Subject: Autonomous robot with a two-bay cabinet

We build handling equipment for process stations and sell it through regional integrators, who install and service it. Their customers still push boxes between stations by hand. We need an autonomous mobile robot with a closed cabinet: two bays, both opening on one long side, each taking one box. We expect to sell 100 a year, and later want to offer other tops on the same vehicle.

The boxes measure 600 x 400 mm, up to 250 mm high, and weigh up to 20 kg. They enter narrow side first, and their bottoms sag up to 6 mm. Station lanes are 646 mm apart and carry at 817 mm above the floor. The stations' infrared handshake heads sit 532 mm up, 734 mm apart. Our 48 V chargers touch two contacts 98 mm up, 90 mm apart. A box should be out of the bay within 5 seconds. It must stay put while the robot drives and when power fails, even if it pushes with 400 N.

The robot should drive at 1 m/s and work an 8-hour shift. It must stay within 1500 x 850 x 1400 mm, antennas included, turn round inside a 1.8 m circle, and weigh under 300 kg empty, because some sites use small lifts. Floors are clean, dry and indoors, with steps and dips of up to 5 mm. IP20 is enough. People walk in the same aisles, so it has to protect them as ISO 3691-4 asks. Somebody will lean on the roof; allow 300 N at the edge.

Integrators arrive with one technician and hand tools. The battery, worn wheels and worn conveying parts must be changeable on site, and one person must be able to push a dead robot out of the aisle.

The designer's answer:

**What the brief fixes**

Two lanes 646 mm apart set the cabinet's length: 646 + 550 for two half bay openings + 2 x 82 for the end frames and sensors = 1360 mm. The carrying height of 817 mm leaves a tall space under the boxes for the controls.

I budget 215 kg empty. The long body may bring that to 245 kg, so the drives are sized for 245 + 40 = 285 kg laden. The load cases are:

- stopping from 1 m/s at 1.5 m/s²: 285 x 1.5 = 428 N, in 333 mm
- front casters at a 5 mm step: 758 N on the pair x 0.484 = 367 N
- a box pushing its stop with 400 N
- 300 N on the roof's edge

**Layout, and what lost**

| Choice | Taken | Alternative | Why it loses |
|---|---|---|---|
| Steering | Two driven wheels at mid-length | Steered wheel at one end, fixed axle 360 mm from the middle at the other | Far corner swings at √(1040² + 380²) = 1107 mm: a 2.2 m circle |
| Wheel mounting | Sprung arms, four casters | Wheels fixed to the frame | In a 5 mm dip the casters hold the wheels off the floor |
| Body | Chassis, pedestal, cabinet | One full-length body | Could not take another top |
| Conveying | Two narrow belts per bay | Rollers across the bay | A sagging bottom rides on the rollers and rocks |
| Holding the box | Spring-raised pin | Conveyor motor alone | Has no brake, so lets go without power |

The rounded cabinet corners turn in a 1.53 m circle.

**Keeping the wheels on the floor**

Each 180 mm wheel sits on a 25 mm aluminium arm, pivoted 210 mm behind the axle and 70 mm above the floor. Two springs give 2.4 N/mm x 70 mm = 168 N each. At 320 and 360 mm from the pivot they press the wheel down with 168 x 680 / 210 = 544 N; the module's weight brings that to about 640 N. The low pivot means that driving or braking changes this load by only 70/210, a third, of the pull.

Sprung wheels do not keep the robot upright, so four casters stand at the corners. At 215 kg they keep 2109 - 1280 = 829 N. With casters trailing inward, that resists tipping with 829 x 0.188 = 156 N m, against 300 x 0.192 = 58 N m from somebody leaning on the roof's edge.

| Axis | Needs | Has |
|---|---|---|
| Drive wheels | 428 N to stop, 367 N at a step | 2 x 28 N m / 0.09 m = 622 N; grip about 550 N at friction 0.5 |
| Conveyor | 20 x 9.81 x 0.3 = 59 N | 2.6 N m / 28.6 mm = 91 N |
| Load stop | Lift 0.16 kg of pin and plunger | 12 N up by spring, 28 N down by coil |

The wheel motor gives 1.27 N m through a 25:1 hub reducer, whose angular-contact bearings carry the wheel. The springs bend the arm's tail most at the jack screw's hole: 168 N x 100 mm / 1632 mm³ = 10 MPa on a level floor.

**Moving a soft-bottomed box**

Belts 25 mm wide run 340 mm apart, close to the box's edges. Their tops are 9 mm above floor and sill, so a 6 mm sag clears both. Pulleys and belts overhang the rails: with guides and floor off, a belt slips off sideways.

The 10 mm stop pin rises 16 mm above the belts. Pushed near its tip, 27 mm above its bushes, it sees 400 x 27 / 98 = 110 MPa.

A 20 mm back stop on the last cross member would let the box slide 34 mm. So the stop is 44 mm deep and reaches forward between the belts, which leaves 330 + 280 - 600 = 10 mm for the pin to rise. A box askew between its guides takes 150 x 10 / 600 = 2.5 mm of that, so boxes may be 7 mm over length. The light beam nearest the mouth passes 12 mm in front of the box while the belts hold it against the stop.

**Seeing people**

A scanner at each end stands on the caster deck and looks over the casters. This puts its plane 225 mm up, so I tilt it down by 2.5 degrees. It passes below 200 mm from about 580 mm ahead. Switching edges wrap both ends of the chassis.

**Materials and processes at 100 a year**

No press tools pay at this volume. Most pieces are laser-cut, many of them folded, and the dowel holes in welded frames are finished after welding.

| Family | Material | Process | What it asks of the shape |
|---|---|---|---|
| Chassis frame | S235, 4 and 6 mm | Laser, fold, weld | Dowel seats reamed after welding |
| Pedestal, portals | S235 tube and sheet | Saw or laser, fold, weld | Oversize holes where frames meet panels |
| Skins, pedestal covers | DC01, 1 to 1.5 mm | Laser, roll or fold | Plain bends, separate welded rims |
| Top plate, deck | 6061, 10 and 6 mm | Laser, tap | Flat; the deck is 11 kg, and would be 33 kg in steel |
| Cabinet walls, roof | 5052 | Laser, roll | Bonded tubes stiffen wide spans |
| Arms, clevises, conveyor rails | 6061 | Mill | Bearing seats cut in the same piece |
| Guides, wear strips, back stops | Acetal | Saw, mill | Shapes that are cut from one side |
| Wheel tread | TPU | Moulded onto the rim | Two keying grooves |

Motors, reducers, casters, bearings, belts, toothed pulleys, scanners, edges, battery and controllers are bought.

**Power and cables**

The 48 V pack lies across the chassis behind the axle. It feeds a fuse, the main switch and a terminal strip. In the chassis, the long power runs lie on the far side and the long signal runs on the open side. Each motor lead is gripped by a gland on the moving motor, then arches to a tie on the frame, so the arm's travel never reaches the plugs. Roof cables run down behind the bay liners.

**Building and servicing it**

The frame is welded and coated, then takes casters, drive modules, electrics, skins and top plate. The pedestal is located by two dowels and held by eight M8 screws. Deck, conveyors, portals, roof and walls follow; the battery and hatches come last.

The battery slides out through the far hatch. A wheel comes off through its own hatch. A jack screw in each arm lifts its wheel, so a dead robot rolls on its casters.

**Check against the brief**

| Target | Verdict |
|---|---|
| 1500 x 850 x 1400 mm | Met: about 1365 x 773 x 1268, with screw heads, docking sensor and antennas |
| 1.8 m turning circle | Met: 1.53 m, but on the spot in one direction only |
| Under 300 kg | Met on the budget, 215 to 245 kg; weigh the first one |
| Two boxes, 20 kg, 250 mm high | Met: 305 mm clear above the belts |
| Lanes, handshake, charger | Met at the given positions; charger contacts must reach over an edge 25 mm proud, so ask the buyer whether they do |
| Box out in 5 s | Met with 0.8 s in hand: 0.1 s to draw the box off the pin, 0.5 s for the pin to drop, then 710 mm at 0.2 m/s = 3.6 s. The station must draw the last stretch at the same speed, which the buyer has yet to confirm |
| Box held, 400 N | Met for boxes up to 607 mm long, with the 10 mm of play that the pin needs to rise. Strength: pin 110 MPa, where 304 yields at about 200; its guide 400 x 83 / 1200 = 28 MPa, where 6061-T6 yields at about 240; back stop, pushed at its top edge, 400 x 25 / 10 / 2 = 500 N per screw, or 22 MPa under the head, where acetal yields at about 65 |
| 1 m/s | Met: 106 rpm at the wheel, and the motor gives 3000 / 25 = 120 rpm |
| 8 hours | To be tested: 1920 Wh, less the last 10%, allows 216 W on average |
| 5 mm steps and dips | To be tested: stopping in a 5 mm dip needs friction 214 N / 504 N = 0.42 |
| Roof, 300 N | To be tested at the edge; the stiffener alone sees 42 N m / 968 mm³ = 43 MPa at mid-bay |
| IP20 | To be tested |
| ISO 3691-4 | Missed in part, see below |
| Site service, pushing by hand | Met for access; pushing force on the flat to be tested. With the wheels jacked up, a 5 mm step takes 2403 N / 2 x 0.484 = 582 N from rest, too much for one person, so it has to be taken with a run-up: at 0.5 m/s the robot brings 245 x 0.5² / 2 = 31 J, and lifting one end by 5 mm takes 6 J. Test this too |
| Other tops | Met: screws and dowels in the top plate |

There are three weak spots in protecting people:

- Close to the robot, and square to its sides, the scan plane passes over a 200 mm lying test piece.
- The rear half of the open side is not scanned. The safety controller therefore bars tight turns that swing the rear that way.
- The cabinet overhangs the end bumpers by 115 mm, so these guard feet, and only the scanners guard bodies.

Each site's risk assessment must cover all three, but cannot stand in for a cure. The model that follows still lacks these changes, and each of them holds up its release:

1. Move the scanners to two diagonally opposite corners of the chassis, under the cabinet's overhang, with level planes below 200 mm, so that they see all four sides. Skins, lights and edges must make room; prove it with the lying test piece.
2. Put a switching edge across each end of the cabinet too, for docking, when the scanners' fields are short. The cabinet's length becomes 1360 + 2 x 25 = 1410 mm. Each edge needs two contacts on the safety controller, whose socket for that end has only one free, so its inputs and the leads from the end walls have to be worked out first.

design.py (build123d, millimetres) builds the pieces and their assembly, and ends with product, the parts list, where each made piece names the folder of its shop programs. Its other words: bodies: what moves as one, the first standing still; joins: how the copies of a body hold; joints: a tree, each at 0 in the pose drawn; stops: copies that meet at the end of a range; couples: gears, screws, belts and cables; rolls: how it runs on the floor; springs: their two ends; order: each copy with the way it comes from, and how far; show: about six seconds of the product at work; along: threaded on before the wire is fixed; carries: the load of its use; yearly: how many are made in a year; spec: the ratings, loads, sizes and flows of such a product; drives: what moves each axis; tools: tool points with their payload; harnesses: wires and cables with their ends, holds and runs, cut to length. Part 1 of 5:

FILE: design.py
"""Autonomous transfer robot: a differential-drive chassis, a control pedestal, and two side-loading belt bays."""

import math
from collections import defaultdict
from contextlib import contextmanager

from build123d import *


# The front is -x and the bays open to -y. Frame plates and covers have their origin on the floor between the
# drive wheels; those of an end are drawn at the +x end, and turned half round for the front.
BOTH = (-1, 1)
X, Y, Z = Vector(1, 0, 0), Vector(0, 1, 0), Vector(0, 0, 1)
PITCH = {3: 0.5, 4: 0.7, 5: 0.8, 6: 1, 8: 1.25}
TAP_DRILL = {3: 2.5, 4: 3.3, 5: 4.2, 6: 5, 8: 6.8}
CLEAR = {3: 3.4, 4: 4.5, 5: 5.5, 6: 6.6, 8: 9}
COUNTERBORE = {4: 9, 5: 10, 6: 11}
RIVET_NUT_HOLE = {3: 5, 4: 6, 5: 7, 6: 9}
STUD_HOLE, STANDOFF_HOLE = 3, 4.2
COUNTERSINK = {5: 11.2}  # ISO 10642
TIE_SLOT = (3, 7)
COVER_HOLE = 5.2  # an M4 screw floats 0.6 each way over welded and rolled pieces
SEAM = 1

# Chassis outline and skins
HALF_L, HALF_W, CORNER_R = 540, 330, 100
SKIRT_Z, CHASSIS_TOP = 30, 330
SKIN_T = 1.5
INNER_L, INNER_W = HALF_L - SKIN_T, HALF_W - SKIN_T
HATCH_X, HATCH_TOP = (-138, 212), 310
HATCH_SCREWS = [(x, z) for x in (HATCH_X[0] + 15, HATCH_X[1] - 15) for z in (58, 290)]
SKIN_SCREWS = [(HATCH_X[0] - 15, 290), (HATCH_X[1] + 15, 290)]
SLOT_Z = (201, 254)
CEILING_T = 1
REAR_SLOT_END, REAR_BROW_Y = 45, -190  # degrees round the open side's corner, and the brow's weld
HATCH_OPENING_TOP = 305
LIGHT_X, LIGHT_Y, LIGHT_Z, LIGHT_H = 360, 205, 285, 22
LENS_T, LENS_LAP, LED_T = 3, 7, 6
BUMPER_X, BUMPER_Z, BUMPER_PROUD = 305, (29, 70), 25
BUMPER_RAIL_Z, BUMPER_RAIL_T, BUMPER_GAP, BUMPER_LIP, RAIL_SPACER_HOLE = (35, 65), 3, 3, 2, 7
BUMPER_RAIL_OUT = BUMPER_GAP + BUMPER_RAIL_T
BUMPER_LEAD = (-135, 50)  # y and z of the edge's cable
LUG_X, LUG_Y, LUG_Z = 335, 170, 56

# Chassis frame
BASE_Z, BASE_T = 35, 6
BASE_TOP = BASE_Z + BASE_T
FRAME_T, FRAME_BEND = 4, 4
BULKHEAD_X, BULKHEAD_FLANGE = 250, 32
TOP_PLATE_T = 10
FRAME_TOP = CHASSIS_TOP - TOP_PLATE_T
TOP_SCREW_X, TOP_SCREW_Y = BULKHEAD_X + 19, (-285, -100, 100, 285)
GROMMET_Y, GROMMET_Z, GROMMET_HOLE = 190, (158, LIGHT_Z), 32
CABLE_RAIL_Z, CABLE_RAIL_SCREW_Z = 176, 191
CASTER_X, CASTER_Y, CASTER_H, CASTER_D, CASTER_TRAIL = 360, 220, 128, 100, 32
CASTER_HOLES = [(a * 40, b * 30) for a in BOTH for b in BOTH]  # 80 x 60 caster plate
CASTER_DECK_T, CASTER_DECK_END, CASTER_DECK_Y = 6, 466, 270
CASTER_DECK_TOP = CASTER_H + CASTER_DECK_T
SCANNER_X, SCANNER_SIZE, SCANNER_PLATE_T = 487, (88, 130, 60), 8
SCANNER_Z = CASTER_DECK_TOP + SCANNER_PLATE_T
# Each scan plane leaves its slot 225 high and dips along the line of travel. From 580 ahead of the scanner it is under the 200 mm lying
# test piece of ISO 3691-4, and at the end of the 1300 mm protective field it is 168 high. It meets the floor at 5.2 m.
SCANNER_DIP, SCANNER_HEEL, SCANNER_SCREW_SINK = 2.5, -46.5, 0.3
SCANNER_HOLES = [(x, s * 45) for x in (-8, 32) for s in BOTH]
SCANNER_PLATE_HOLES = [(x, s * 50) for x in (-78, -55) for s in BOTH]
SCANNER_LEVELLERS = [(x, s * 36) for x in (-83, -50) for s in BOTH]
SLOT_POST, SLOT_POST_H = (430, 160), 65
SLOT_FLOOR_Z = CASTER_DECK_TOP + SLOT_POST_H
SLOT_FLOOR_SCREW = (120, 187)
CHARGE_X, CHARGE_Z, CHARGE_Y, CHARGE_BLOCK_T = 516, 98, 45, 18
CHARGE_BLOCK_SCREW_Y, CHARGE_PLATE_SCREW_Y, CHARGE_PLATE_T, CHARGE_SLEEVE_HOLE, CHARGE_SLEEVE_L = 98, 20, 8, 8.2, 22
SWITCH_AT, SWITCH_HOLE, SWITCH_SCREW = (-195, 225), 45, 29
INLET_AT, INLET_HOLE, INLET_SCREWS = (SWITCH_AT[0], 150), 30, [(a * 18, b * 18) for a in BOTH for b in BOTH]
BELLY_X, BELLY_Y, BELLY_LAP = (45, 215), 130, (18, 6)
BELLY_SCREWS = [(x, s * 90) for x in (BELLY_X[0] - 10, BELLY_X[1] + 10) for s in BOTH]
BULKHEAD_UNITS = [("Speaker", 0, 282), ("Ethernet switch", 0, 174), ("Fuse holder", 120, 240)]
BATTERY_X, BATTERY_SIZE, BATTERY_SCREWS = 100, (165, 600, 100), [(x, -16) for x in (-15, 55)]
TRAY_Z, TRAY_T, TRAY_END_X = 198, 2, (-35, 75)
LEG_X, LEG_Y, LEG_W, LEG_T, LEG_SCREWS = 115, 160, 120, 3, [(s * 45, 143) for s in BOTH]
POWER_PANEL_X, POWER_PANEL_Y, PANEL_T, POWER_POST_H = (-241, -40), 192, 2.5, 10
POWER_POSTS = [(x, s * 184) for x in (-232, -58) for s in BOTH]
POWER_Z = BASE_TOP + POWER_POST_H + PANEL_T
DRIVE_X, DRIVE_Y = -105, 120
ANCHOR_X, ANCHOR_Y, ANCHOR_Z, ANCHOR_W, ANCHOR_SCREW_Y = -53, DRIVE_Y + 5, 152, 24, (18, 34)

# Drive modules
WHEEL_D, WHEEL_W, TRACK, RIM_D = 180, 50, 540, 160
AXLE_Z = WHEEL_D / 2
REDUCER_RATIO, REDUCER_PILOT, REDUCER_FLANGE, REDUCER_PCD = 25, 84, 12, 100
HUB_PILOT, HUB_FLANGE_D, HUB_FACE, HUB_PCD = 108, 138, 27, 124
MOTOR_PILOT, MOTOR_PCD, MOTOR_SHAFT, MOTOR_L = 50, 70, 14, 175  # 60 mm servo flange
MOTOR_LEADS = {"motor": (-92, 16), "encoder": (-132, 12), "monitor": (-162, 12)}  # place along the motor, and the gland's thread
GLAND, GLAND_SEAT, GLAND_THREAD_L = {16: (9.5, 20, 22), 12: (5.4, 15, 18)}, 40, 7  # cable, across flats and height of each gland
ARM_T, ARM_RING_R, ARM_BOSS_R, ARM_TAIL, ARM_TAIL_H = 25, 58, 18, 168, 24
ARM_Y = TRACK / 2 - WHEEL_W / 2 - REDUCER_FLANGE
ARM_MID_Y = ARM_Y - ARM_T / 2
ARM_SWING = 2.8
PIVOT_X, PIVOT_DROP, PIVOT_D, BUSH_D, BUSH_FLANGE = 210, 20, 20, 23, 1.5
PIVOT_Z = AXLE_Z - PIVOT_DROP  # low and far back: a wheel's load changes by only a third of its pull
CLEVIS_W, CLEVIS_TOP, CLEVIS_FLOOR, CLEVIS_GAP = 60, 28, -ARM_BOSS_R - 3, ARM_T + 2 * BUSH_FLANGE + 0.2
CLEVIS_SCREWS = [(a * 20, b * 22) for a in BOTH for b in BOTH]
# Two 6 m6 dowels are pressed into the base plate. The clevis slips over one with a hole, and over the other with a slot.
CLEVIS_DOWEL_X, CLEVIS_DOWEL_SEAT, CLEVIS_DOWEL_HOLE, CLEVIS_DOWEL_SLOT, CLEVIS_DOWEL_L = (-21, 21), 5.98, 6.03, 9, 12
KEEPER_T, KEEPER_GROOVE_D, KEEPER_SCREW = 2.5, 15, (12, 18)
KEY_GROOVE_W, KEY_GROOVE_D, KEY_GROOVE_INSET = 4.15, RIM_D - 4, 10
# 2.4 N/mm and 170 N a spring press each wheel down with 640 N, which falls by 13 N for each mm of droop.
SPRING_X, SPRING_D, SPRING_WIRE, SPRING_COILS, SPRING_FITTED, SPRING_FREE = (-110, -150), 25, 2.6, 17, 80, 150
SPRING_SEAT_Z = AXLE_Z + ARM_TAIL_H / 2
BUFFER_X, BUFFER_H = -130, 20
CAP_T, CAP_SPIGOT, CAP_BORE = 5, 62, 10.5
ROD_D, ROD_L, ROD_ENDS, ROD_RELIEF, ROD_HOLE = 10, SPRING_SEAT_Z + SPRING_FITTED + CAP_T - BASE_TOP, (11, 68), 2, 15
WHEEL_JACK_X, WHEEL_JACK_GAP, WHEEL_JACK_L = -80, 17, 80
ARCH_X, ARCH_TOP, ARCH_CHAMFER, ARCH_FOOT, ARCH_Y = 97, 194, 57, 23, (ARM_Y + 5, INNER_W - 1.5)
ARCH_SCREWS = [(s * (ARCH_X + 14), y) for s in BOTH for y in (255, 300)]

# Pedestal
DECK_Z, DECK_T = 737, 6
DECK_TOP = DECK_Z + DECK_T
COVER_T, COVER_SEAM_X, COVER_FLANGE = 1.2, 400, 22
COVER_SCREW_Y, WING_SCREW_X, PANEL_SCREW_X, PANEL_PEG_X = (-150, 150), 416, (-370, 0, 370), (-360, 0, 360)
COVER_SCREW_OFFSET, COVER_GAP, GASKET_T, COVER_STUD, LINK_BRACKET_T = 13, 7, 10, (6, 12), 2
COVER_TOP = DECK_Z - COVER_GAP  # the covers stand on the chassis, and their tops float on studs over the welded frame's height
BOW_W, BOW_H, COVER_BOW_L, PANEL_BOW_X, COVER_BOW_Y = 40, 15, 380, (-310, -105, 105, 310), 85
VENT_X, VENT_Z = (-245, -175, -35, 35, 175, 245), (352, 364, 700, 712)
DOWEL_SEAT, DOWEL_HOLE = 7.98, 8.4  # for an 8 m6 dowel: a press fit, and a hole drilled in the welded frame
LINK_X, LINK_Z, LINK_SIZE = 367, 532, (54, 48, 24)
TUBE, TUBE_WALL, POST_X, POST_Y = 30, 2, 400, 240
PEDESTAL_BOLT_X, SLEEVE_D, SLEEVE_BORE, SLEEVE_HOLE, WELD_CHAMFER = (-350, -90, 90, 350), 16, 9, 16.03, 1
CONTROL_Y, CONTROL_PANEL_Z, CONTROL_SCREW_X, CONTROL_SCREW_Z = -95, (375, 692), 372, (400, 667)
LACING_Z, LACING_POST_X, LACING_POST_H = 535, (-355, 355), 100
MONITOR_TIE_X, MONITOR_TIE_Z = (-152, -128), 388

# Enclosure
BOX_L, BOX_W, BOX_R = 680, 380, 40
ROOF_Z, ROOF_T, WALL_T = 1137, 3, 1.5
BOX_Z = DECK_Z - WALL_T
WALL_SEAM_X, WALL_SCREW_X, WALL_SCREW_Z = 620, 630, (785, 1054)
BAY_X, BAY_W, SILL_Z, SILL_STEP_Z = 323, 550, 808, 832
RUNG_W, RUNG_H, RUNG_T = 78, 26, 2
PORTAL_X = BOX_L - WALL_T - RUNG_W / 2
POST_DEPTH, CORNER_POST_W, CENTRE_POST_W = 60, 40, 80
CORNER_POST_X = PORTAL_X - CORNER_POST_W / 2
RUNG_Y = BOX_W - WALL_T - POST_DEPTH
MID_RUNG_Z = 858
POST_SCREW_X, POST_SCREW_Z, BACK_SCREW_X = 28, (858, 1097), 609
RUNG_SCREW_Y, RUNG_SCREW_DROP = 228, 14
FOOT_L, FOOT_SCREW_Y, FOOT_SCREW_Z, FOOT_BOLT = 165, 168, 761, 50
ROOF_SCREW_Y, ROOF_BOW_Y, WALL_BOW_Z, BAY_BOW_L = (-200, 60, 200), 290, (945, 1110), 470
LINER_T = 0.8
WINDOW_SIZE = (62, 48)
WINDOWS = [(-282, 898), (-138, 898), (138, 898), (282, 898), (0, 1093)]
LINER_SLOT, LINER_SLOTS = (36, 4), [(-30, 890), (0, 890), (30, 890), (0, 965)]
SENSOR_X, SENSOR_SCREW, SENSOR_FOOT = 23, 14, 2
DISPLAY_Z, DISPLAY_SIZE = 1034, (156, 88)
DISPLAY_STUDS = [(a * 92, b * 40) for a in BOTH for b in BOTH]
BUTTON_Y, BUTTON_HOLE = 122, 22.3  # IEC 60947-5-1 hole
ANTENNA_Y, ANTENNA_H, ANTENNA_HOLE = 300, 128, 6.8  # SMA bulkhead hole, 6.6 once coated
BEACON_AT, BEACON_HOLE = (-620, -300), 12.3
DOCK_SENSOR_Z, DOCK_SENSOR_SCREW, DOCK_SENSOR_LEAD, DOCK_LEAD_HOLE, POST_GROMMET_HOLE = 862, 22, 8, 11, 18
CABLE_WAY_Y = 65

# Conveyors, measured from the middle of a bay
# The load is a 600 x 400 box (ISO 3394), narrow side first. Belts and pulleys overhang the rails, so a belt slips off sideways in the bay.
LOAD_W, LOAD_PLAY = 400, 10
BELT_TOP, BELT_T, BELT_W, BELT_X = SILL_Z + 9, 3.2, 25, 170  # a box that sags or comes in low clears sill and floor
PULLEY_D, PULLEY_W, PULLEY_RIM_D, PULLEY_Y, PULLEY_HUB = 54.2, 30, 58, 317.5, (24, 10)  # T5, 36 teeth, at their roots
SHAFT_D, SHAFT_FLAT, SPACER_L = 12, 5, 5
SHAFT_Z, SHAFT_END = BELT_TOP - BELT_T - PULLEY_D / 2, BELT_X + PULLEY_W / 2 + PULLEY_HUB[1]
BEARING_D, BEARING_W, BEARING_SEAT, BEARING_SHOULDER, BEARING_KEEPER = 28, 8, 27.98, 24, 18.5  # 6001, seat N7
IDLER_SLOT = (20.1, 10.1)
RAIL_X, RAIL_T, RAIL_Y, RAIL_SCREW_Y, JACK_SINK = BELT_X - PULLEY_W / 2 - SPACER_L, 12, 377, (-290, -207, 207, 290), 8
RAIL_MID_X = RAIL_X - RAIL_T / 2
MEMBER, MEMBER_L, MEMBER_STEP, MEMBER_SINK, MEMBER_Y = 20, 450, 6, 6, (-250, 0, 200, 364)
FLOOR_T, BACK_STOP_SCREW_X = 2, 100
RAIL_H, MEMBER_Z = SILL_Z - FLOOR_T - DECK_TOP, SILL_Z - FLOOR_T - MEMBER / 2
STRIP_SIZE, GUIDE_SIZE, BACK_STOP_SIZE = (32, 570, 15), (18, 754, 25), (300, 44, 25)
STRIP_Z = MEMBER_Z + MEMBER / 2 - MEMBER_STEP
STRIP_TRACK = (BELT_W + 1, BELT_TOP - BELT_T - STRIP_Z)
GUIDE_X, GUIDE_FLARE, GUIDE_FLARE_L = (LOAD_W + LOAD_PLAY + GUIDE_SIZE[0]) / 2, 20, 125
TIMING_D, TIMING_W, TIMING_HUB, TIMING_CENTRES, GEARMOTOR_DROP = 30.7, 19, (22, 8), 62.5, 13  # HTD 5M, 20 teeth
TIMING_X = RAIL_X - BEARING_W - SPACER_L - TIMING_HUB[1] - TIMING_W / 2
PULLEY_SCREW, TIMING_SCREW = (PULLEY_W + PULLEY_HUB[1]) / 2, (TIMING_W + TIMING_HUB[1]) / 2
FLAT_X, FLAT_L = (-BELT_X - PULLEY_SCREW, TIMING_X + TIMING_SCREW, BELT_X + PULLEY_SCREW), 14
GEARMOTOR_Y = PULLEY_Y - math.sqrt(TIMING_CENTRES**2 - GEARMOTOR_DROP**2)
GEARMOTOR_Z, GEARMOTOR_X, GEARMOTOR_L, GEARMOTOR_PCD = SHAFT_Z - GEARMOTOR_DROP, 103, 110, 35
MOTOR_BRACKET_T = 3
MOTOR_BRACKET_HOLES = [(-25, s * 30) for s in BOTH]
STOP_Y, STOP_D, STOP_STROKE, STOP_PIN_Z, STOP_PIN_L = -285, 10, 25, DECK_Z - 3, 74
STOP_SOCKET, CROSS_PIN_D, CROSS_PIN_Z = (6, 9.5), 2.5, 4.5
STOP_BORE, STOP_BUSH_L, STOP_GUIDE_H, STOP_FLANGE_T = 12, 20, 62, 6
SOLENOID_D, SOLENOID_PILOT, SOLENOID_PCD = 50, 20, 36

# Boards and boxed units
CHASSIS_BOARD, BAY_BOARD, BOARD_T, BOARD_HOLE_INSET, STANDOFF_L = (170, 76), (230, 100), 1.6, 5, 10
CHASSIS_BOARD_AT, BAY_BOARD_AT = (-196, -88), (0, 625)
# Mouth of each kind of socket: along its row of pins, across it, deep; of the large ones only the collar
SOCKET = {
    "XT60": (16, 8.7, 2), "SB50": (36, 16.5, 2), "RJ45": (14, 13.5, 2), "SMA": (8.5, 8.5, 4),
    "Mega-Fit 2x3": (18.9, 13.5, 2), "Micro-Fit 2x2": (7.4, 7.4, 6), "Micro-Fit 2x3": (10.4, 7.4, 6), "Micro-Fit 2x4": (13.4, 7.4, 6),
    "Micro-Fit 2x6": (19.4, 7.4, 6), "pluggable 3.81 2": (8.9, 11.5, 6), "pluggable 3.81 4": (16.5, 11.5, 6), "pluggable 3.81 8": (31.8, 11.5, 6),
    "pluggable 3.81 7": (28, 11.5, 6), "pluggable 3.81 10": (39.4, 11.5, 6), "pluggable 3.81 20": (77.5, 11.5, 6),
    "pluggable 5.08 2": (10.7, 15.5, 8), "pluggable 5.08 3": (15.8, 15.5, 8),
}
# Size of each unit's box, and the sockets in its top
UNIT = {
    "Servo drive": ((106, 76, 36), {"motor": (0, 26, "Mega-Fit 2x3"), "encoder": (0, 0, "Micro-Fit 2x4"), "bus": (0, -26, "XT60"),
                                    "control": (35, 20, "Micro-Fit 2x6")}),
    "Terminal strip": ((50, 80, 40), {}),
    "Contactor": ((42, 42, 55), {"coil": (0, -14, "Micro-Fit 2x2")}),
    "Fuse holder": ((70, 28, 22), {}),
    "Precharge resistor": ((30, 22, 15), {}),
    "Speaker": ((70, 50, 26), {"bus": (-26, 0, "Micro-Fit 2x2")}),
    "Computer": ((180, 120, 55), {"bus": (-55, 0, "pluggable 3.81 4"), "lan": (-15, 0, "RJ45"), "radio": (65, 0, "RJ45")}),
    "Safety controller": ((204, 100, 60), {"chassis": (-36, -20, "pluggable 3.81 20"), "speed": (28, -20, "pluggable 3.81 10"),
                                           "front": (-20, 20, "pluggable 3.81 8"), "rear": (20, 20, "pluggable 3.81 8"),
                                           "left": (-84, 20, "pluggable 3.81 7"), "right": (-53, 20, "pluggable 3.81 7"),
                                           "supply": (64, -20, "pluggable 3.81 4")}),
    "Converter": ((130, 75, 40), {"in": (-40, 0, "pluggable 5.08 3"), "out": (40, 0, "pluggable 5.08 2")}),
    "Ethernet switch": ((90, 80, 26), {"front": (-28, 0, "RJ45"), "rear": (-28, 24, "RJ45"), "computer": (5, 24, "RJ45"),
                                       "supply": (-10, -24, "pluggable 3.81 2")}),
    "Wireless client": ((80, 100, 32),
                        {"lan": (0, -30, "RJ45"), "supply": (-25, -10, "pluggable 3.81 2"), "near": (0, 25, "SMA"), "far": (25, 25, "SMA")}),
    "Conveyor driver": ((70, 80, 28), {"motor": (0, 20, "Micro-Fit 2x4"), "bus": (0, -10, "pluggable 3.81 4")}),
}
CAN_NODE = ["+24V", "GND", "CANH", "CANL"]
WHEEL_SPEED = {s: [f"SPEED_{track}_{side}" for track in ("A", "AN", "B", "BN")] for s, side in zip(BOTH, "LR")}
DRIVE_CONTROL = ["CANH", "CANL", "STO1", "STO2", "+24DRIVE", "GND", "HALT", "RELEASE"]
FIELD_SELECT = ["FIELD_A1", "FIELD_A2", "FIELD_B1", "FIELD_B2"]
SAFETY_LINES = ["OSSD1_F", "OSSD2_F", "OSSD1_R", "OSSD2_R", "EDGE1_F", "EDGE2_F", "EDGE1_R", "EDGE2_R", *FIELD_SELECT,
                "STO1", "STO2", "HALT", "RELEASE", "COIL", "MIRROR", "CHARGE_COIL", "CHARGE_MIRROR"]
END_LETTER = {-1: "F", 1: "R"}
# Each connector of the two boards: its place, its family, and the net on each pin
CHASSIS_SOCKETS = {
    "J1": (20, 22, "Micro-Fit", ["+24CHASSIS", *CAN_NODE[1:], "TURN_L", "TURN_R"]),
    "J2": (-11, 22, "Micro-Fit", SAFETY_LINES),
    "J3": (-42, -22, "Micro-Fit", ["+24V", "OSSD1_F", "GND", "OSSD2_F", *FIELD_SELECT]),
    "J4": (-20, -22, "Micro-Fit", ["+24V", "OSSD1_R", "GND", "OSSD2_R", *FIELD_SELECT, None, None]),
    "J5": (-62, 22, "XH", ["+24V", "LAMP_L", "+24V", "LAMP_R", "EDGE1_F", "EDGE2_F"]),
    "J6": (-64, -22, "XH", ["+24V", "LAMP_L", "+24V", "LAMP_R", "EDGE1_R", "EDGE2_R", None]),
    "J7": (18, -22, "Micro-Fit", [*DRIVE_CONTROL, *WHEEL_SPEED[-1]]),
    "J8": (43, -22, "Micro-Fit", [*DRIVE_CONTROL, *WHEEL_SPEED[1]]),
    "J9": (66, -22, "Micro-Fit", ["COIL", "GND", "+24V", "MIRROR"]),
    "J10": (45, 22, "XH", CAN_NODE),
    "J11": (66, 22, "XH", ["+24V", "GND"]),
    "J12": (-2, -20, "XH", ["GND", "CANH", "CANL"]),
    "J13": (-40, 22, "Micro-Fit", [*WHEEL_SPEED[-1], *WHEEL_SPEED[1], "CANH", "CANL"]),
    "J14": (75, 0, "Micro-Fit", ["CHARGE_COIL", "GND", "+24V", "CHARGE_MIRROR", None, None]),
}
BAY_SOCKETS = {
    "J1": (-68, -33, "Mini-Fit", ["+24IN", "GND"]),
    "J2": (-40, -33, "Micro-Fit", CHASSIS_SOCKETS["J1"][3]),
    "J3": (58, -33, "Micro-Fit", ["+24PC", *CAN_NODE[1:]]),
    "J4": (20, -33, "Mini-Fit", ["+24RELAY", "GND", "+24SAFE", "SAFE_OK"]),
    "J5": (80, -33, "XH", ["+24PC", "GND"]),
    "J6": (-98, -8, "XH", ["+24BAY_F", *CAN_NODE[1:]]),
    "J7": (98, -8, "XH", ["+24BAY_R", *CAN_NODE[1:]]),
    "J8": (-94, -30, "XH", [*CAN_NODE, "+24V", "BEACON", "+24V", "GND", "DOCK"]),
    **{f"J{10 + (e > 0)}": (e * 88, 32, "XH", [f"+24BAY_{end}", f"STOP_{end}", f"PIN_{end}", "GND", "+24V", "GND", f"LINK_IN_{end}",
                                               f"LINK_OUT_{end}"]) for e, end in END_LETTER.items()},
    **{f"J{12 + (e > 0)}": (e * 32, 32, "XH", [net for k in range(len(WINDOWS)) for net in ("+24V", "GND", f"BEAM{k + 1}_{end}")])
       for e, end in END_LETTER.items()},
}
UNIT_EAR, SOCKET_COLLAR, TIE_MOUNT_H, SCANNER_SOCKET = 7, 2, 5, (20, 24)
POWER_UNITS = [*(("Servo drive", DRIVE_X, s * DRIVE_Y, 90) for s in BOTH), ("Terminal strip", DRIVE_X, 0, 0), ("Contactor", -195, 35, 0),
               ("Precharge resistor", -195, 92, 0), ("Contactor", -195, 145, 0)]
CONTROL_UNITS = [("Converter", -250, 440), ("Safety controller", 0, 432), ("Computer", 250, 445),
                 ("Wireless client", 305, 625), ("Conveyor driver", -185, 625), ("Conveyor driver", 185, 625)]
BATTERY_SOCKETS = {"main": (GROMMET_Y, 35, "SB50"), "bus": (-215, 35, "Micro-Fit 2x2")}  # y and z in its front side
STUD_SPAN = {"Contactor": 12, "Fuse holder": 24, "Main switch": 12}
ANCHOR_TIE_X = {name: DRIVE_X - UNIT["Servo drive"][1][name][1] for name in ("motor", "encoder")}  # above the drive's sockets


# Features that the pieces share

def on(point, up, across=None):
    """A place at point whose z axis is up."""
    return Location(Plane(origin=point, z_dir=up, x_dir=across))


def block(xs, ys, zs, mode=Mode.ADD):
    """A box between two values on each axis; a single number reaches that far both ways."""
    spans = [v if isinstance(v, tuple) else (-v, v) for v in (xs, ys, zs)]
    with Locations(tuple((a + b) / 2 for a, b in spans)):
        Box(*(abs(b - a) for a, b in spans), mode=mode)


def cut(xs, ys, zs):
    block(xs, ys, zs, Mode.SUBTRACT)


def rods(points, way, d, length, mode=Mode.ADD):
    with Locations(*[on(p, way) for p in points]):
        Cylinder(d / 2, length, align=(Align.CENTER, Align.CENTER, Align.MIN), mode=mode)


def holes(points, way, d, depth):
    rods(points, way, d, depth, Mode.SUBTRACT)


def drum(d, z0, z1, mode=Mode.ADD):
    rods([(0, 0, z0)], Z, d, z1 - z0, mode)


def blind_threads(points, way, d, depth):
    """Tapped to depth, and drilled three pitches deeper."""
    holes(points, way, d, depth)
    holes(points, way, TAP_DRILL[d], depth + 3 * PITCH[d])


def circle_of(count, pcd, z, start=0):
    return [(pcd / 2 * math.cos(a), pcd / 2 * math.sin(a), z) for a in (math.radians(start + 360 * k / count) for k in range(count))]


def rounded(xs, ys, r):
    """A rectangle with round corners, given as for block."""
    (x0, x1), (y0, y1) = [v if isinstance(v, tuple) else (-v, v) for v in (xs, ys)]
    with BuildSketch(mode=Mode.PRIVATE) as outline:
        with Locations(((x0 + x1) / 2, (y0 + y1) / 2)):
            RectangleRounded(abs(x1 - x0), abs(y1 - y0), r)
    return outline.sketch


def slab(outline, z0, z1, mode=Mode.ADD):
    """An outline in x and y, from z0 to z1."""
    extrude(Plane.XY.offset(z0) * outline, amount=z1 - z0, dir=Z, mode=mode)


def along_y(outline, y0, y1, mode=Mode.ADD):
    """An outline in x and z, from y0 to y1."""
    extrude(Plane.XZ.offset(-y0) * outline, amount=y1 - y0, dir=Y, mode=mode)


def along_x(outline, x0, x1, mode=Mode.ADD):
    """An outline in y and z, from x0 to x1."""
    extrude(Plane.YZ.offset(x0) * outline, amount=x1 - x0, dir=X, mode=mode)


def folded(points, t, r):
    """Section of a sheet with bends of inner radius r: one face follows the points, the metal lies to their left."""
    near = [Vector(p) for p in points]
    left = [Z.cross(b - a).normalized() * t for a, b in zip(near, near[1:])]
    far = [near[0] + left[0], *(p + (a + b) / (1 + a.dot(b) / t**2) for p, a, b in zip(near[1:], left, left[1:])), near[-1] + left[-1]]
    outside = [a.cross(b).Z > 0 for a, b in zip(left, left[1:])]
    with BuildSketch(mode=Mode.PRIVATE) as section:
        with BuildLine():
            FilletPolyline(*near, radius=[r + t if o else r for o in outside])
            FilletPolyline(*far, radius=[r if o else r + t for o in outside])
            Line(near[0], far[0])
            Line(near[-1], far[-1])
        make_face()
    return section.sketch


def wrap(start, t, out=0, outline=(HALF_L, HALF_W, CORNER_R)):
    """Section of a sheet that goes from x = start round both corners of an end, its outer face out beyond the outline."""
    x, y, r = (v + out for v in outline)
    return folded([(start, -y), (x, -y), (x, y), (start, y)], t, r - t)


def corner(t, inset, lap):
    """Section of a strip behind a corner light's window."""
    x, y = HALF_L - inset, HALF_W - inset
    return folded([(x, LIGHT_Y - lap), (x, y), (LIGHT_X - lap, y)], t, CORNER_R - inset - t)


def inside_skin(inset):
    return rounded(HALF_L - inset, HALF_W - inset, CORNER_R - inset)


def box_section(w, h):
    return rounded(w / 2, h / 2, 2 * TUBE_WALL) - rounded(w / 2 - TUBE_WALL, h / 2 - TUBE_WALL, TUBE_WALL)


def turned(*points):
    """Revolves an outline of (diameter, z) about z."""
    with BuildSketch(Plane.XZ, mode=Mode.PRIVATE) as half:
        with BuildLine():
            Polyline(*[(d / 2, z) for d, z in points], close=True)
        make_face()
    revolve(half.sketch, Axis.Z)


def hexagon(flats):
    with BuildSketch(mode=Mode.PRIVATE) as outline:
        RegularPolygon(flats / 2, 6, major_radius=False)
    return outline.sketch


def tie_slots(x, y, d):
    """A cable tie passes through these two, round a bundle of width d that lies along y."""
    w, h = TIE_SLOT
    return [Pos(x + s * (d + w) / 2, y) * rounded(w / 2, h / 2, 1) for s in BOTH]


def ears(name):
    """The two screw holes of a boxed unit."""
    return [(s * (UNIT[name][0][0] / 2 + UNIT_EAR), 0) for s in BOTH]


def board_holes(size):
    x, y = (v / 2 - BOARD_HOLE_INSET for v in size)
    return [(a * x, b * y) for a in (-1, 0, 1) for b in BOTH]


def spot(place, *point):
    """Where a point of a piece lies once the piece is at its place."""
    return (place * Pos(*point)).position


# Chassis frame

def make_base_plate():
    with BuildPart() as plate:
        slab(inside_skin(2), BASE_Z, BASE_TOP)
        for s in BOTH:
            slab(rounded(92, (s * 241, s * 400), 5), BASE_Z, BASE_TOP, Mode.SUBTRACT)  # drive wheel
            slab(rounded(52, (s * 199, s * 400), 8), BASE_Z, BASE_TOP, Mode.SUBTRACT)  # its arm
            slab(rounded((s * 275, s * 440), 110, 20), BASE_Z, BASE_TOP, Mode.SUBTRACT)
            holes([(e * CASTER_X, s * CASTER_Y, BASE_Z) for e in BOTH], Z, 176, BASE_T)
            holes([(PIVOT_X + x, s * ARM_MID_Y + y, BASE_Z) for x, y in CLEVIS_SCREWS], Z, CLEAR[8], BASE_T)
            holes([(PIVOT_X + x, s * ARM_MID_Y, BASE_Z) for x in CLEVIS_DOWEL_X], Z, CLEVIS_DOWEL_SEAT, BASE_T)
            holes([(LEG_X + x, s * y, BASE_Z) for x, y in LEG_SCREWS], Z, CLEAR[6], BASE_T)
            holes([(x, s * ARM_MID_Y, BASE_Z) for x in SPRING_X], Z, 8, BASE_T)
            holes([(BUFFER_X, s * ARM_MID_Y, BASE_Z)], Z, 6, BASE_T)
            slab(rounded(tuple(s * x for x in BELLY_X), BELLY_Y, 20), BASE_Z, BASE_TOP, Mode.SUBTRACT)  # under battery and power panel
            holes([(s * x, s * y, BASE_Z) for x, y in BELLY_SCREWS + ARCH_SCREWS], Z, 5, BASE_T)
        holes([(x, y, BASE_Z) for x, y in [*POWER_POSTS, (0, 0)]], Z, 5, BASE_T)
    return plate.part


def make_belly_cover():
    """Shuts a service window of the base plate against dirt and mop water."""
    with BuildPart() as cover:
        slab(rounded((BELLY_X[0] - BELLY_LAP[0], BELLY_X[1] + BELLY_LAP[0]), BELLY_Y + BELLY_LAP[1], 10), BASE_Z - SKIN_T, BASE_Z)
        holes([(x, y, BASE_Z) for x, y in BELLY_SCREWS], -Z, CLEAR[5], SKIN_T)
    return cover.part


def arch_outline():
    """Inner face of a wheel arch, which clears the tyre on a full bump."""
    half = [(ARCH_X, BASE_TOP), (ARCH_X, ARCH_TOP - ARCH_CHAMFER), (ARCH_X - ARCH_CHAMFER, ARCH_TOP)]
    return [(-x, z) for x, z in half] + half[::-1]


def make_wheel_arch():
    """Keeps what the tyre throws off the electrics. The hatch closes its outer side, where the wheel comes out."""
    toe = ARCH_X + ARCH_FOOT
    with BuildPart() as arch:
        along_y(folded([(-toe, BASE_TOP), *arch_outline(), (toe, BASE_TOP)], SKIN_T, SKIN_T), *ARCH_Y)
        for s in BOTH:
            cut((s * (toe - 13), s * toe), (INNER_W - 12, INNER_W), (BASE_TOP, BASE_TOP + SKIN_T))  # clear of the side frame's weld
        holes([(x, y, BASE_TOP) for x, y in ARCH_SCREWS], Z, CLEAR[5], SKIN_T)
    return arch.part


def make_arch_cheek():
    """The arch's inner wall. The reducer's flange rides in its slot."""
    with BuildPart() as cheek:
        with BuildSketch(mode=Mode.PRIVATE) as outline:
            Polygon(*arch_outline()[::-1], align=None)
            fillet(outline.vertices().sort_by(Axis.Y)[2:], SKIN_T)
            with Locations((0, BASE_TOP)):
                SlotCenterToCenter(2 * (AXLE_Z + 10 - BASE_TOP), 2 * ARM_RING_R + 3, rotation=90, mode=Mode.SUBTRACT)
        along_y(outline.sketch, ARCH_Y[0], ARCH_Y[0] + SKIN_T)
    return cheek.part


def make_bulkhead():
    """It shuts the electrics off from the casters' well."""
    x, half = BULKHEAD_X - FRAME_T, INNER_W - FRAME_T
    with BuildPart() as wall:
        along_y(folded([(BULKHEAD_X + BULKHEAD_FLANGE, FRAME_TOP), (x, FRAME_TOP), (x, BASE_TOP)], FRAME_T, FRAME_BEND), -half, half)
        holes([(x, s * GROMMET_Y, z) for s in BOTH for z in GROMMET_Z], X, GROMMET_HOLE, FRAME_T)
        holes([(x, s * SLOT_FLOOR_SCREW[0], SLOT_FLOOR_SCREW[1]) for s in BOTH] + [(x, s * GROMMET_Y, CABLE_RAIL_SCREW_Z) for s in BOTH], X, 4,
              FRAME_T)
        holes([(x, ear - y, z) for name, y, z in BULKHEAD_UNITS for ear, _ in ears(name)], X, 4, FRAME_T)
        holes([(TOP_SCREW_X, y, FRAME_TOP) for y in TOP_SCREW_Y], -Z, RIVET_NUT_HOLE[6], FRAME_T)
    return wall.part


def make_side_frame():
    with BuildPart() as frame:
        block(BULKHEAD_X, (0, FRAME_T), (BASE_TOP, FRAME_TOP))
        along_y(rounded((HATCH_X[0] + 26, HATCH_X[1] - 26), (0, HATCH_OPENING_TOP), 8), 0, FRAME_T, Mode.SUBTRACT)  # wheel and battery come out here
        holes([(x, 0, z) for x, z in HATCH_SCREWS + SKIN_SCREWS], Y, 4, FRAME_T)
        holes([(SWITCH_AT[0], 0, SWITCH_AT[1])], Y, SWITCH_HOLE, FRAME_T)
        holes([(SWITCH_AT[0], 0, SWITCH_AT[1] + s * SWITCH_SCREW) for s in BOTH], Y, 4, FRAME_T)
        holes([(INLET_AT[0], 0, INLET_AT[1])], Y, INLET_HOLE, FRAME_T)
        holes([(INLET_AT[0] + x, 0, INLET_AT[1] + z) for x, z in INLET_SCREWS], Y, 4, FRAME_T)
    return frame.part


def make_caster_deck():
    top, t = CASTER_DECK_TOP, CASTER_DECK_T
    with BuildPart() as deck:
        along_y(folded([(CASTER_DECK_END, BASE_TOP), (CASTER_DECK_END, top), (BULKHEAD_X, top)], t, 8), -CASTER_DECK_Y, CASTER_DECK_Y)
        slab(rounded((280, 350), 150, 20), CASTER_H, top, Mode.SUBTRACT)
        holes([(CASTER_X + x, s * CASTER_Y + y, top) for x, y in CASTER_HOLES for s in BOTH], -Z, CLEAR[8], t)
        holes([(SCANNER_X + x, y, top) for x, y in SCANNER_PLATE_HOLES], -Z, 6, t)
        holes([(SLOT_POST[0], s * SLOT_POST[1], top) for s in BOTH], -Z, 4, t)
        along_x(rounded(75, (CHARGE_Z - 30, CHARGE_Z + 7), 6), CASTER_DECK_END - t, CASTER_DECK_END,
                Mode.SUBTRACT)  # a key reaches the charging leads
    return deck.part


def make_skin_lug():
    with BuildPart() as lug:
        block((-FRAME_T, 0), 15, (0, 25))
        holes([(0, 0, LUG_Z - BASE_TOP)], -X, 4, FRAME_T)
    return lug.part


def make_charge_mount():
    with BuildPart() as mount:
        block((-BASE_T, 0), 110, (BASE_TOP - CHARGE_Z, 20))
        along_x(rounded(82, (-30, 60), 8), -BASE_T, 0, Mode.SUBTRACT)  # clear of the live screws
        holes([(0, s * CHARGE_BLOCK_SCREW_Y, 0) for s in BOTH], -X, 5, BASE_T)
    return mount.part


def make_charge_block():
    with BuildPart() as insulator:
        block((0, CHARGE_BLOCK_T), 110, 25)
        ends = [(CHARGE_BLOCK_T, s * CHARGE_BLOCK_SCREW_Y, 0) for s in BOTH]
        holes([(0, a * CHARGE_Y + b * CHARGE_PLATE_SCREW_Y, 0) for a in BOTH for b in BOTH], X, CLEAR[5], CHARGE_BLOCK_T)
        holes([(0, s * CHARGE_Y, 0) for s in BOTH], X, CHARGE_SLEEVE_HOLE, CHARGE_BLOCK_T)
        holes(ends, -X, CLEAR[5], CHARGE_BLOCK_T)
        holes(ends, -X, COUNTERBORE[5], 6)
    return insulator.part


def make_charge_plate():
    with BuildPart() as contact:
        block((0, CHARGE_PLATE_T), 30, 15)
        holes([(0, s * CHARGE_PLATE_SCREW_Y, 0) for s in (-1, 0, 1)], X, 5, CHARGE_PLATE_T)
    return contact.part


def make_battery_tray():
    """The pack slides in over the far wheel, between two lips and under a hook, and is screwed to the apron."""
    length, w, h = BATTERY_SIZE
    x, y, hook = length / 2 + 1.5 + TRAY_T, w / 2 + 1.5 + TRAY_T, h + 2 * TRAY_T + 0.5
    with BuildPart() as tray:
        along_y(folded([(-x, 20), (-x, 0), (x, 0), (x, 20)], TRAY_T, TRAY_T), 20 - y, y - 20)
        along_x(folded([(16 - y, hook), (-y, hook), (-y, 0), (w / 2 - TRAY_T, 0), (w / 2 - TRAY_T, -24)], TRAY_T, TRAY_T), *TRAY_END_X)
        holes([(at, w / 2, z + TRAY_T) for at, z in BATTERY_SCREWS], -Y, RIVET_NUT_HOLE[5], TRAY_T)
    return tray.part


def make_tray_leg():
    with BuildPart() as leg:
        along_x(folded([(LEG_Y - 27, BASE_TOP), (LEG_Y, BASE_TOP), (LEG_Y, TRAY_Z)], LEG_T, LEG_T), -LEG_W / 2, LEG_W / 2)
        holes([(x, y, BASE_TOP) for x, y in LEG_SCREWS], Z, 5, LEG_T)
    return leg.part


def make_cable_rail():
    x = BULKHEAD_X - FRAME_T
    with BuildPart() as rail:
        along_y(folded([(-x, 24), (-x, 0), (x, 0), (x, 24)], PANEL_T, PANEL_T), -8, 8)
        holes([(-x, 0, CABLE_RAIL_SCREW_Z - CABLE_RAIL_Z)], X, CLEAR[4], 2 * x)
    return rail.part


def end_cover_screws(out):
    """Two on an end cover's flat, and one on each wing, that far outside its face."""
    return [(HALF_L + out, y) for y in COVER_SCREW_Y] + [(WING_SCREW_X, s * (HALF_W + out)) for s in BOTH]


def make_top_plate():
    z, t = CHASSIS_TOP, TOP_PLATE_T
    with BuildPart() as plate:
        slab(inside_skin(2), FRAME_TOP, z)
        for xs in (242, (305, 490), (-490, -305)):
            slab(rounded(xs, 205, 20), FRAME_TOP, z, Mode.SUBTRACT)
        for s in BOTH:
            holes([(s * TOP_SCREW_X, y, z) for y in TOP_SCREW_Y], -Z, 7.4, t)  # room for the welded frame
            holes([(x, s * POST_Y, z) for x in PEDESTAL_BOLT_X], -Z, 8, t)
            holes([(0, s * POST_Y, z)], -Z, DOWEL_SEAT, t)
            holes([(s * x, y, z) for x, y in end_cover_screws(-COVER_SCREW_OFFSET)], -Z, 4, t)
            holes([(x, s * (HALF_W - COVER_SCREW_OFFSET), z) for x in PANEL_PEG_X], -Z, 3, t)
    return plate.part


def anchor_place(s):
    return Pos(0, s * (ANCHOR_Y + PANEL_T / 2) - PANEL_T / 2, 0)


def anchor_screws(z):
    return [spot(anchor_place(s), ANCHOR_X, y, z) for s in BOTH for y in ANCHOR_SCREW_Y]


def make_cable_anchor():
    """Reaches over a servo drive. The motor's leads are tied to it, so that the arm's travel never gets to their plugs."""
    xs, zs = (ANCHOR_X - ANCHOR_W / 2, ANCHOR_X + ANCHOR_W / 2), (ANCHOR_Z - 9, ANCHOR_Z + 9)
    with BuildPart() as anchor:
        along_x(folded([(0, zs[1]), (0, POWER_Z), (ANCHOR_SCREW_Y[1] + 8, POWER_Z)], PANEL_T, PANEL_T), *xs)
        along_y(rounded((ANCHOR_TIE_X["motor"] - 12, ANCHOR_X), zs, 3), 0, PANEL_T)
        for name, x in ANCHOR_TIE_X.items():
            for slot in tie_slots(x, ANCHOR_Z, GLAND[MOTOR_LEADS[name][1]][0]):
                along_y(slot, 0, PANEL_T, Mode.SUBTRACT)
        holes([(ANCHOR_X, y, POWER_Z) for y in ANCHOR_SCREW_Y], Z, CLEAR[4], PANEL_T)
    return anchor.part


def make_power_panel():
    with BuildPart() as panel:
        slab(rounded(POWER_PANEL_X, POWER_PANEL_Y, 5), -PANEL_T, 0)
        holes([(x, y, 0) for x, y in POWER_POSTS], -Z, CLEAR[5], PANEL_T)
        holes([spot(Pos(x, y) * Rot(Z=turn), *ear) for name, x, y, turn in POWER_UNITS for ear in ears(name)], -Z, RIVET_NUT_HOLE[4], PANEL_T)
        holes(anchor_screws(0), -Z, RIVET_NUT_HOLE[4], PANEL_T)
        holes([spot(Pos(*CHASSIS_BOARD_AT) * Rot(Z=90), *p) for p in board_holes(CHASSIS_BOARD)], -Z, STANDOFF_HOLE, PANEL_T)
    return panel.part


def scanner_seat():
    """The middle of the scanner's foot, on the slope of its plate."""
    return Pos(SCANNER_HEEL, 0, 0) * Rot(Y=SCANNER_DIP) * Pos(SCANNER_SIZE[0] / 2, 0, 0)


def scanner_screws():
    """Their heads, just sunk in the plate's underside, as measured from the seat."""
    dip = math.radians(SCANNER_DIP)
    return [(x, y, SCANNER_SCREW_SINK - SCANNER_PLATE_T + (x + SCANNER_SIZE[0] / 2) * math.sin(dip)) for x, y in SCANNER_HOLES]


def scanner_plate_blank():
    with BuildPart() as plate:
        slab(rounded((-90, 44), 62, 6), -SCANNER_PLATE_T, 0)
        holes([(x, y, 0) for x, y in SCANNER_PLATE_HOLES], -Z, CLEAR[6], SCANNER_PLATE_T)
        holes([(x, y, 0) for x, y in SCANNER_LEVELLERS], -Z, 5, SCANNER_PLATE_T)
    return plate.part


def make_scanner_plate():
    """Its seat slopes down toward the robot's end."""
    blank, head = scanner_plate_blank(), COUNTERSINK[5] / 2
    with BuildPart() as plate:
        add(blank)
        split(bisect_by=Plane(scanner_seat()), keep=Keep.BOTTOM)
        with Locations(*[scanner_seat() * Pos(p) for p in scanner_screws()]):
            Cylinder(CLEAR[5] / 2, 2 * SCANNER_PLATE_T, mode=Mode.SUBTRACT)
            Cone(2 * head, 0, 2 * head, mode=Mode.SUBTRACT)
    return plate.part


# Drive modules, about the axle: z points outward from the arm's outer face

def arm_outline():
    """Ring round the reducer, boss round the pivot, a web with a level underside between them, and the tail under the springs."""
    slant = math.acos((ARM_RING_R - ARM_BOSS_R) / math.hypot(PIVOT_X, PIVOT_DROP)) - math.atan2(PIVOT_DROP, PIVOT_X)
    c, s, under = math.cos(slant), math.sin(slant), -PIVOT_DROP - ARM_BOSS_R
    with BuildSketch(mode=Mode.PRIVATE) as outline:
        Circle(ARM_RING_R)
        with Locations(Pos(PIVOT_X, -PIVOT_DROP) * Rot(Z=180)):
            Circle(ARM_BOSS_R)
        Polygon((0, under), (PIVOT_X, under), (PIVOT_X + ARM_BOSS_R * c, ARM_BOSS_R * s - PIVOT_DROP), (ARM_RING_R * c, ARM_RING_R * s), align=None)
        Rectangle(ARM_TAIL, ARM_TAIL_H, align=(Align.MAX, Align.CENTER))
        fillet(outline.vertices().filter_by(lambda corner: ARM_RING_R / 2 < abs(corner.X) < ARM_RING_R), 12)
    return outline.sketch


def make_drive_arm():
    """Its +y is up. Both faces are alike, so it fits either side."""
    with BuildPart() as arm:
        slab(arm_outline(), -ARM_T, 0)
        holes([(0, 0, 0)], -Z, REDUCER_PILOT, ARM_T)
        holes([(PIVOT_X, -PIVOT_DROP, 0)], -Z, BUSH_D, ARM_T)  # H7
        chamfer([e for e in arm.edges().filter_by(GeomType.CIRCLE) if e.is_closed], 0.5)
        holes(circle_of(6, REDUCER_PCD, 0), -Z, CLEAR[6], ARM_T)
        holes([(x, ARM_TAIL_H / 2, -ARM_T / 2) for x in SPRING_X], -Y, ROD_HOLE, ARM_TAIL_H)
        holes([(WHEEL_JACK_X, ARM_TAIL_H / 2, -ARM_T / 2)], -Y, 8, ARM_TAIL_H)
    return arm.part


def dowel_slot():
    """It lies along the line of the two dowels, and takes up 1.5 of their pitch each way."""
    with BuildSketch(mode=Mode.PRIVATE) as slot:
        with Locations((CLEVIS_DOWEL_X[1], 0)):
            SlotOverall(CLEVIS_DOWEL_SLOT, CLEVIS_DOWEL_HOLE)
    return slot.sketch


def make_pivot_clevis():
    """Both cheeks are reamed in line, and two dowels set the wheel's toe. The pin enters at +y."""
    foot, half = BASE_TOP - PIVOT_Z, CLEVIS_W / 2
    with BuildPart() as clevis:
        block(half, half, (foot, CLEVIS_TOP))
        cut(half, CLEVIS_GAP / 2, (CLEVIS_FLOOR, CLEVIS_TOP))
        chamfer(clevis.edges().filter_by(Axis.X).group_by(Axis.Z)[-1].sort_by(Axis.Y)[1:3], 1)
        holes([(0, half, 0)], -Y, PIVOT_D, CLEVIS_W)  # H7
        chamfer(clevis.edges().filter_by(GeomType.CIRCLE).sort_by(Axis.Y)[-1], 0.5)
        holes([(s * KEEPER_SCREW[0], half, KEEPER_SCREW[1]) for s in BOTH], -Y, 5, half)
        blind_threads([(x, y, foot) for x, y in CLEVIS_SCREWS], Z, 8, 17)
        holes([(CLEVIS_DOWEL_X[0], 0, foot)], Z, CLEVIS_DOWEL_HOLE, CLEVIS_FLOOR - foot)
        slab(dowel_slot(), foot, CLEVIS_FLOOR, Mode.SUBTRACT)
    return clevis.part


def pivot_pin_outline():
    d, seat = PIVOT_D - 0.03, CLEVIS_W  # f7
    return [(d - 2, -seat), (d, 1 - seat), (d, 0), (KEEPER_GROOVE_D, 0), (KEEPER_GROOVE_D, 3.15), (d, 3.15), (d, 7), (d - 2, 8)]


def make_pivot_pin():
    outline = pivot_pin_outline()
    with BuildPart() as pin:
        turned((0, outline[0][1]), *outline, (0, outline[-1][1]))
    return pin.part

def make_keeper_plate():
    with BuildPart() as keeper:
        along_y(rounded(21, (KEEPER_GROOVE_D / 2 + 0.2, 27), 2), -KEEPER_T / 2, KEEPER_T / 2)
        holes([(s * KEEPER_SCREW[0], -KEEPER_T / 2, KEEPER_SCREW[1]) for s in BOTH], Y, CLEAR[5], KEEPER_T)
    return keeper.part


def rim_bore_outline():
    """Room for the hub's flange, the H7 seat on its pilot, and a relief."""
    room, relief, outer = HUB_FLANGE_D + 2, HUB_PILOT + 2, REDUCER_FLANGE + WHEEL_W
    return [(room, REDUCER_FLANGE), (room, HUB_FACE), (relief, HUB_FACE), (HUB_PILOT, HUB_FACE + 1), (HUB_PILOT, outer - 3), (relief, outer - 3),
            (relief, outer)]


def tread_seat_outline():
    """From the outer face inward; the tread keys into two grooves."""
    z0, z1 = REDUCER_FLANGE, REDUCER_FLANGE + WHEEL_W
    grooves = [[(RIM_D, z), (KEY_GROOVE_D, z), (KEY_GROOVE_D, z - KEY_GROOVE_W), (RIM_D, z - KEY_GROOVE_W)]
               for z in (z1 - KEY_GROOVE_INSET, z0 + KEY_GROOVE_INSET + KEY_GROOVE_W)]
    return [(RIM_D, z1), *grooves[0], *grooves[1], (RIM_D, z0)]


def make_wheel_rim():
    z1 = REDUCER_FLANGE + WHEEL_W
    with BuildPart() as rim:
        turned(*rim_bore_outline(), *tread_seat_outline())
        holes(circle_of(8, HUB_PCD, z1), -Z, CLEAR[6], z1 - HUB_FACE)
        holes(circle_of(8, HUB_PCD, z1), -Z, COUNTERBORE[6], 10)
    return rim.part


def make_wheel_tread():
    """Static-dissipative polyurethane, 92 Shore A, moulded onto the blasted and primed rim."""
    z0, z1 = REDUCER_FLANGE, REDUCER_FLANGE + WHEEL_W
    with BuildPart() as tread:
        turned((WHEEL_D, z0), (WHEEL_D, z1), *tread_seat_outline())
        fillet(tread.edges().filter_by(GeomType.CIRCLE).group_by(SortBy.RADIUS)[-1], 4)
    return tread.part


def rod_end_outline(shoulder, length):
    """An M8 end, from its tip to the shoulder."""
    way = math.copysign(1, length)
    return [(6.4, shoulder + length), (8, shoulder + length - 0.8 * way), (8, shoulder + ROD_RELIEF * way), (6.4, shoulder + ROD_RELIEF * way),
            (6.4, shoulder), (ROD_D, shoulder)]


def make_guide_rod():
    """With the arm down on its buffer, the nut starts above the free spring, and stops on the upper shoulder at the right preload."""
    low, high = rod_end_outline(0, -ROD_ENDS[0]), rod_end_outline(ROD_L, ROD_ENDS[1])
    with BuildPart() as rod:
        turned((0, low[0][1]), *low, *reversed(high), (0, high[0][1]))
    return rod.part


def make_arm_spring():
    with BuildPart() as spring:
        drum(SPRING_D, 0, SPRING_FITTED)
        drum(SPRING_D - 2 * SPRING_WIRE, 0, SPRING_FITTED, Mode.SUBTRACT)
    return spring.part


def spring_cap_outline():
    return [(17.5, -CAP_SPIGOT), (18.5, 0.5 - CAP_SPIGOT), (18.5, 0), (28, 0), (28, CAP_T)]


def make_spring_cap():
    """Its spigot guides the spring, and stops the arm on a bump."""
    with BuildPart() as cap:
        turned((CAP_BORE, -CAP_SPIGOT), *spring_cap_outline(), (CAP_BORE, CAP_T))
    return cap.part


# Chassis skins

def bumper_holes(out, d, depth):
    """Four screws and the switching edge's cable pass rail and skin."""
    for s in BOTH:
        holes([(LUG_X, s * (HALF_W + out), LUG_Z)], -s * Y, d, depth)
        holes([(HALF_L + out, s * LUG_Y, LUG_Z)], -X, d, depth)
    holes([(HALF_L + out, *BUMPER_LEAD)], -X, 11, depth)


def light_windows():
    for s in BOTH:
        cut((LIGHT_X, HALF_L), (s * LIGHT_Y, s * HALF_W), (LIGHT_Z - LIGHT_H / 2, LIGHT_Z + LIGHT_H / 2))


def end_skin(start, screw):
    """What front and rear skin have in common."""
    slab(wrap(start + SEAM / 2, SKIN_T), SKIRT_Z, CHASSIS_TOP - SEAM)
    for s in BOTH:
        holes([(abs(screw[0]), s * HALF_W, screw[1])], -s * Y, COVER_HOLE, SKIN_T)
    bumper_holes(0, COVER_HOLE, SKIN_T)


def make_front_skin():
    with BuildPart() as skin:
        end_skin(-HATCH_X[0], SKIN_SCREWS[0])
        cut((BULKHEAD_X, HALF_L), HALF_W, (SLOT_Z[0], CHASSIS_TOP))
        notch = rounded((0, 30 - SWITCH_AT[0]), (INLET_AT[1] - 27, SWITCH_AT[1] + 38), 10)
        along_y(notch, -HALF_W, -INNER_W, Mode.SUBTRACT)  # the skin slides off past main switch and charging socket
    return skin.part


def make_front_brow():
    """The band over the scanner's slot; its two butt welds to the skin are ground flush."""
    with BuildPart() as brow:
        slab(wrap(BULKHEAD_X, SKIN_T), SLOT_Z[1], CHASSIS_TOP - SEAM)
        light_windows()
    return brow.part


def make_rear_skin():
    with BuildPart() as skin:
        end_skin(HATCH_X[1], SKIN_SCREWS[1])
        light_windows()
        # The scanner's slot runs round the far corner to the bulkhead, and half round the near one
        cut((BULKHEAD_X, HALF_L), (CORNER_R - HALF_W, HALF_W), SLOT_Z)
        with Locations(Pos(HALF_L - CORNER_R, CORNER_R - HALF_W) * Rot(Z=-REAR_SLOT_END)):
            cut((0, 2 * CORNER_R), (0, CORNER_R), SLOT_Z)
        cut((BULKHEAD_X, HALF_L), (REAR_BROW_Y, HALF_W), (SLOT_Z[1], CHASSIS_TOP))
        along_x(rounded(80, (CHARGE_Z - 20, CHARGE_Z + 20), 6), INNER_L, HALF_L, Mode.SUBTRACT)  # charging plates
    return skin.part


def make_rear_brow():
    """The band over the rear slot, welded in like the front one"""
    with BuildPart() as brow:
        slab(wrap(BULKHEAD_X, SKIN_T), SLOT_Z[1], CHASSIS_TOP - SEAM)
        light_windows()
        cut(HALF_L, (-HALF_W, REAR_BROW_Y), (SLOT_Z[1], CHASSIS_TOP))
    return brow.part


def make_side_hatch():
    with BuildPart() as hatch:
        along_y(rounded((HATCH_X[0] + SEAM / 2, HATCH_X[1] - SEAM / 2), (SKIRT_Z, HATCH_TOP), 1), 0, SKIN_T)
        holes([(x, 0, z) for x, z in HATCH_SCREWS], Y, COVER_HOLE, SKIN_T)
    return hatch.part


def make_hatch_lintel():
    with BuildPart() as lintel:
        along_y(rounded((HATCH_X[0] + SEAM / 2, HATCH_X[1] - SEAM / 2), (HATCH_TOP + SEAM / 2, CHASSIS_TOP - SEAM), 1), 0, SKIN_T)
    return lintel.part


def make_slot_floor():
    top = SLOT_FLOOR_Z + SKIN_T
    x, y = SCANNER_SIZE[0] / 2 + 1, SCANNER_SIZE[1] / 2 + 1
    with BuildPart() as floor:
        slab(inside_skin(2), SLOT_FLOOR_Z, top)
        cut((-HALF_L, BULKHEAD_X + 5), HALF_W, (SLOT_FLOOR_Z, top))
        along_y(folded([(BULKHEAD_X + 5, top), (BULKHEAD_X, top), (BULKHEAD_X, top - 22)], SKIN_T, SKIN_T), -170, 170)
        slab(rounded((SCANNER_X - x, SCANNER_X + x), y, 5), SLOT_FLOOR_Z, top, Mode.SUBTRACT)
        holes([(SLOT_POST[0], s * SLOT_POST[1], top) for s in BOTH], -Z, COVER_HOLE, SKIN_T)
        holes([(BULKHEAD_X, s * SLOT_FLOOR_SCREW[0], SLOT_FLOOR_SCREW[1]) for s in BOTH], X, COVER_HOLE, SKIN_T)
    return floor.part


def make_slot_ceiling():
    zs = (SLOT_Z[1], SLOT_Z[1] + CEILING_T)
    with BuildPart() as ceiling:
        slab(inside_skin(SKIN_T), *zs)
        cut((-HALF_L, BULKHEAD_X + 1), HALF_W, zs)
    return ceiling.part


def make_light_lens():
    with BuildPart() as lens:
        slab(corner(LENS_T, SKIN_T, LENS_LAP), -LIGHT_H / 2 - LENS_LAP, LIGHT_H / 2 + LENS_LAP)
    return lens.part


def make_bumper_rail():
    with BuildPart() as rail:
        slab(wrap(BUMPER_X + 5, BUMPER_RAIL_T, BUMPER_RAIL_OUT), *BUMPER_RAIL_Z)
        bumper_holes(BUMPER_RAIL_OUT, RAIL_SPACER_HOLE, BUMPER_RAIL_T)
    return rail.part


# Pedestal

def make_pedestal_rail():
    """Top and bottom tube of a long side"""
    with BuildPart() as rail:
        along_x(box_section(TUBE, TUBE), -POST_X - TUBE / 2, POST_X + TUBE / 2)
        holes([(x, 0, TUBE / 2) for x in PEDESTAL_BOLT_X], -Z, SLEEVE_HOLE, TUBE)
        mouths = rail.edges().filter_by(lambda edge: edge.is_closed).group_by(Axis.Z)
        chamfer(mouths[0] + mouths[-1], WELD_CHAMFER)  # the sleeves' welds are dressed flush
        holes([(0, 0, TUBE / 2)], -Z, DOWEL_HOLE, TUBE)
    return rail.part


def make_rail_sleeve():
    """Keeps a bolt from crushing the tube. It is welded in solid, and drilled with the dowel holes in the finished frame"""
    with BuildPart() as sleeve:
        drum(SLEEVE_D, 0, TUBE)
        drum(SLEEVE_BORE, 0, TUBE, Mode.SUBTRACT)
    return sleeve.part
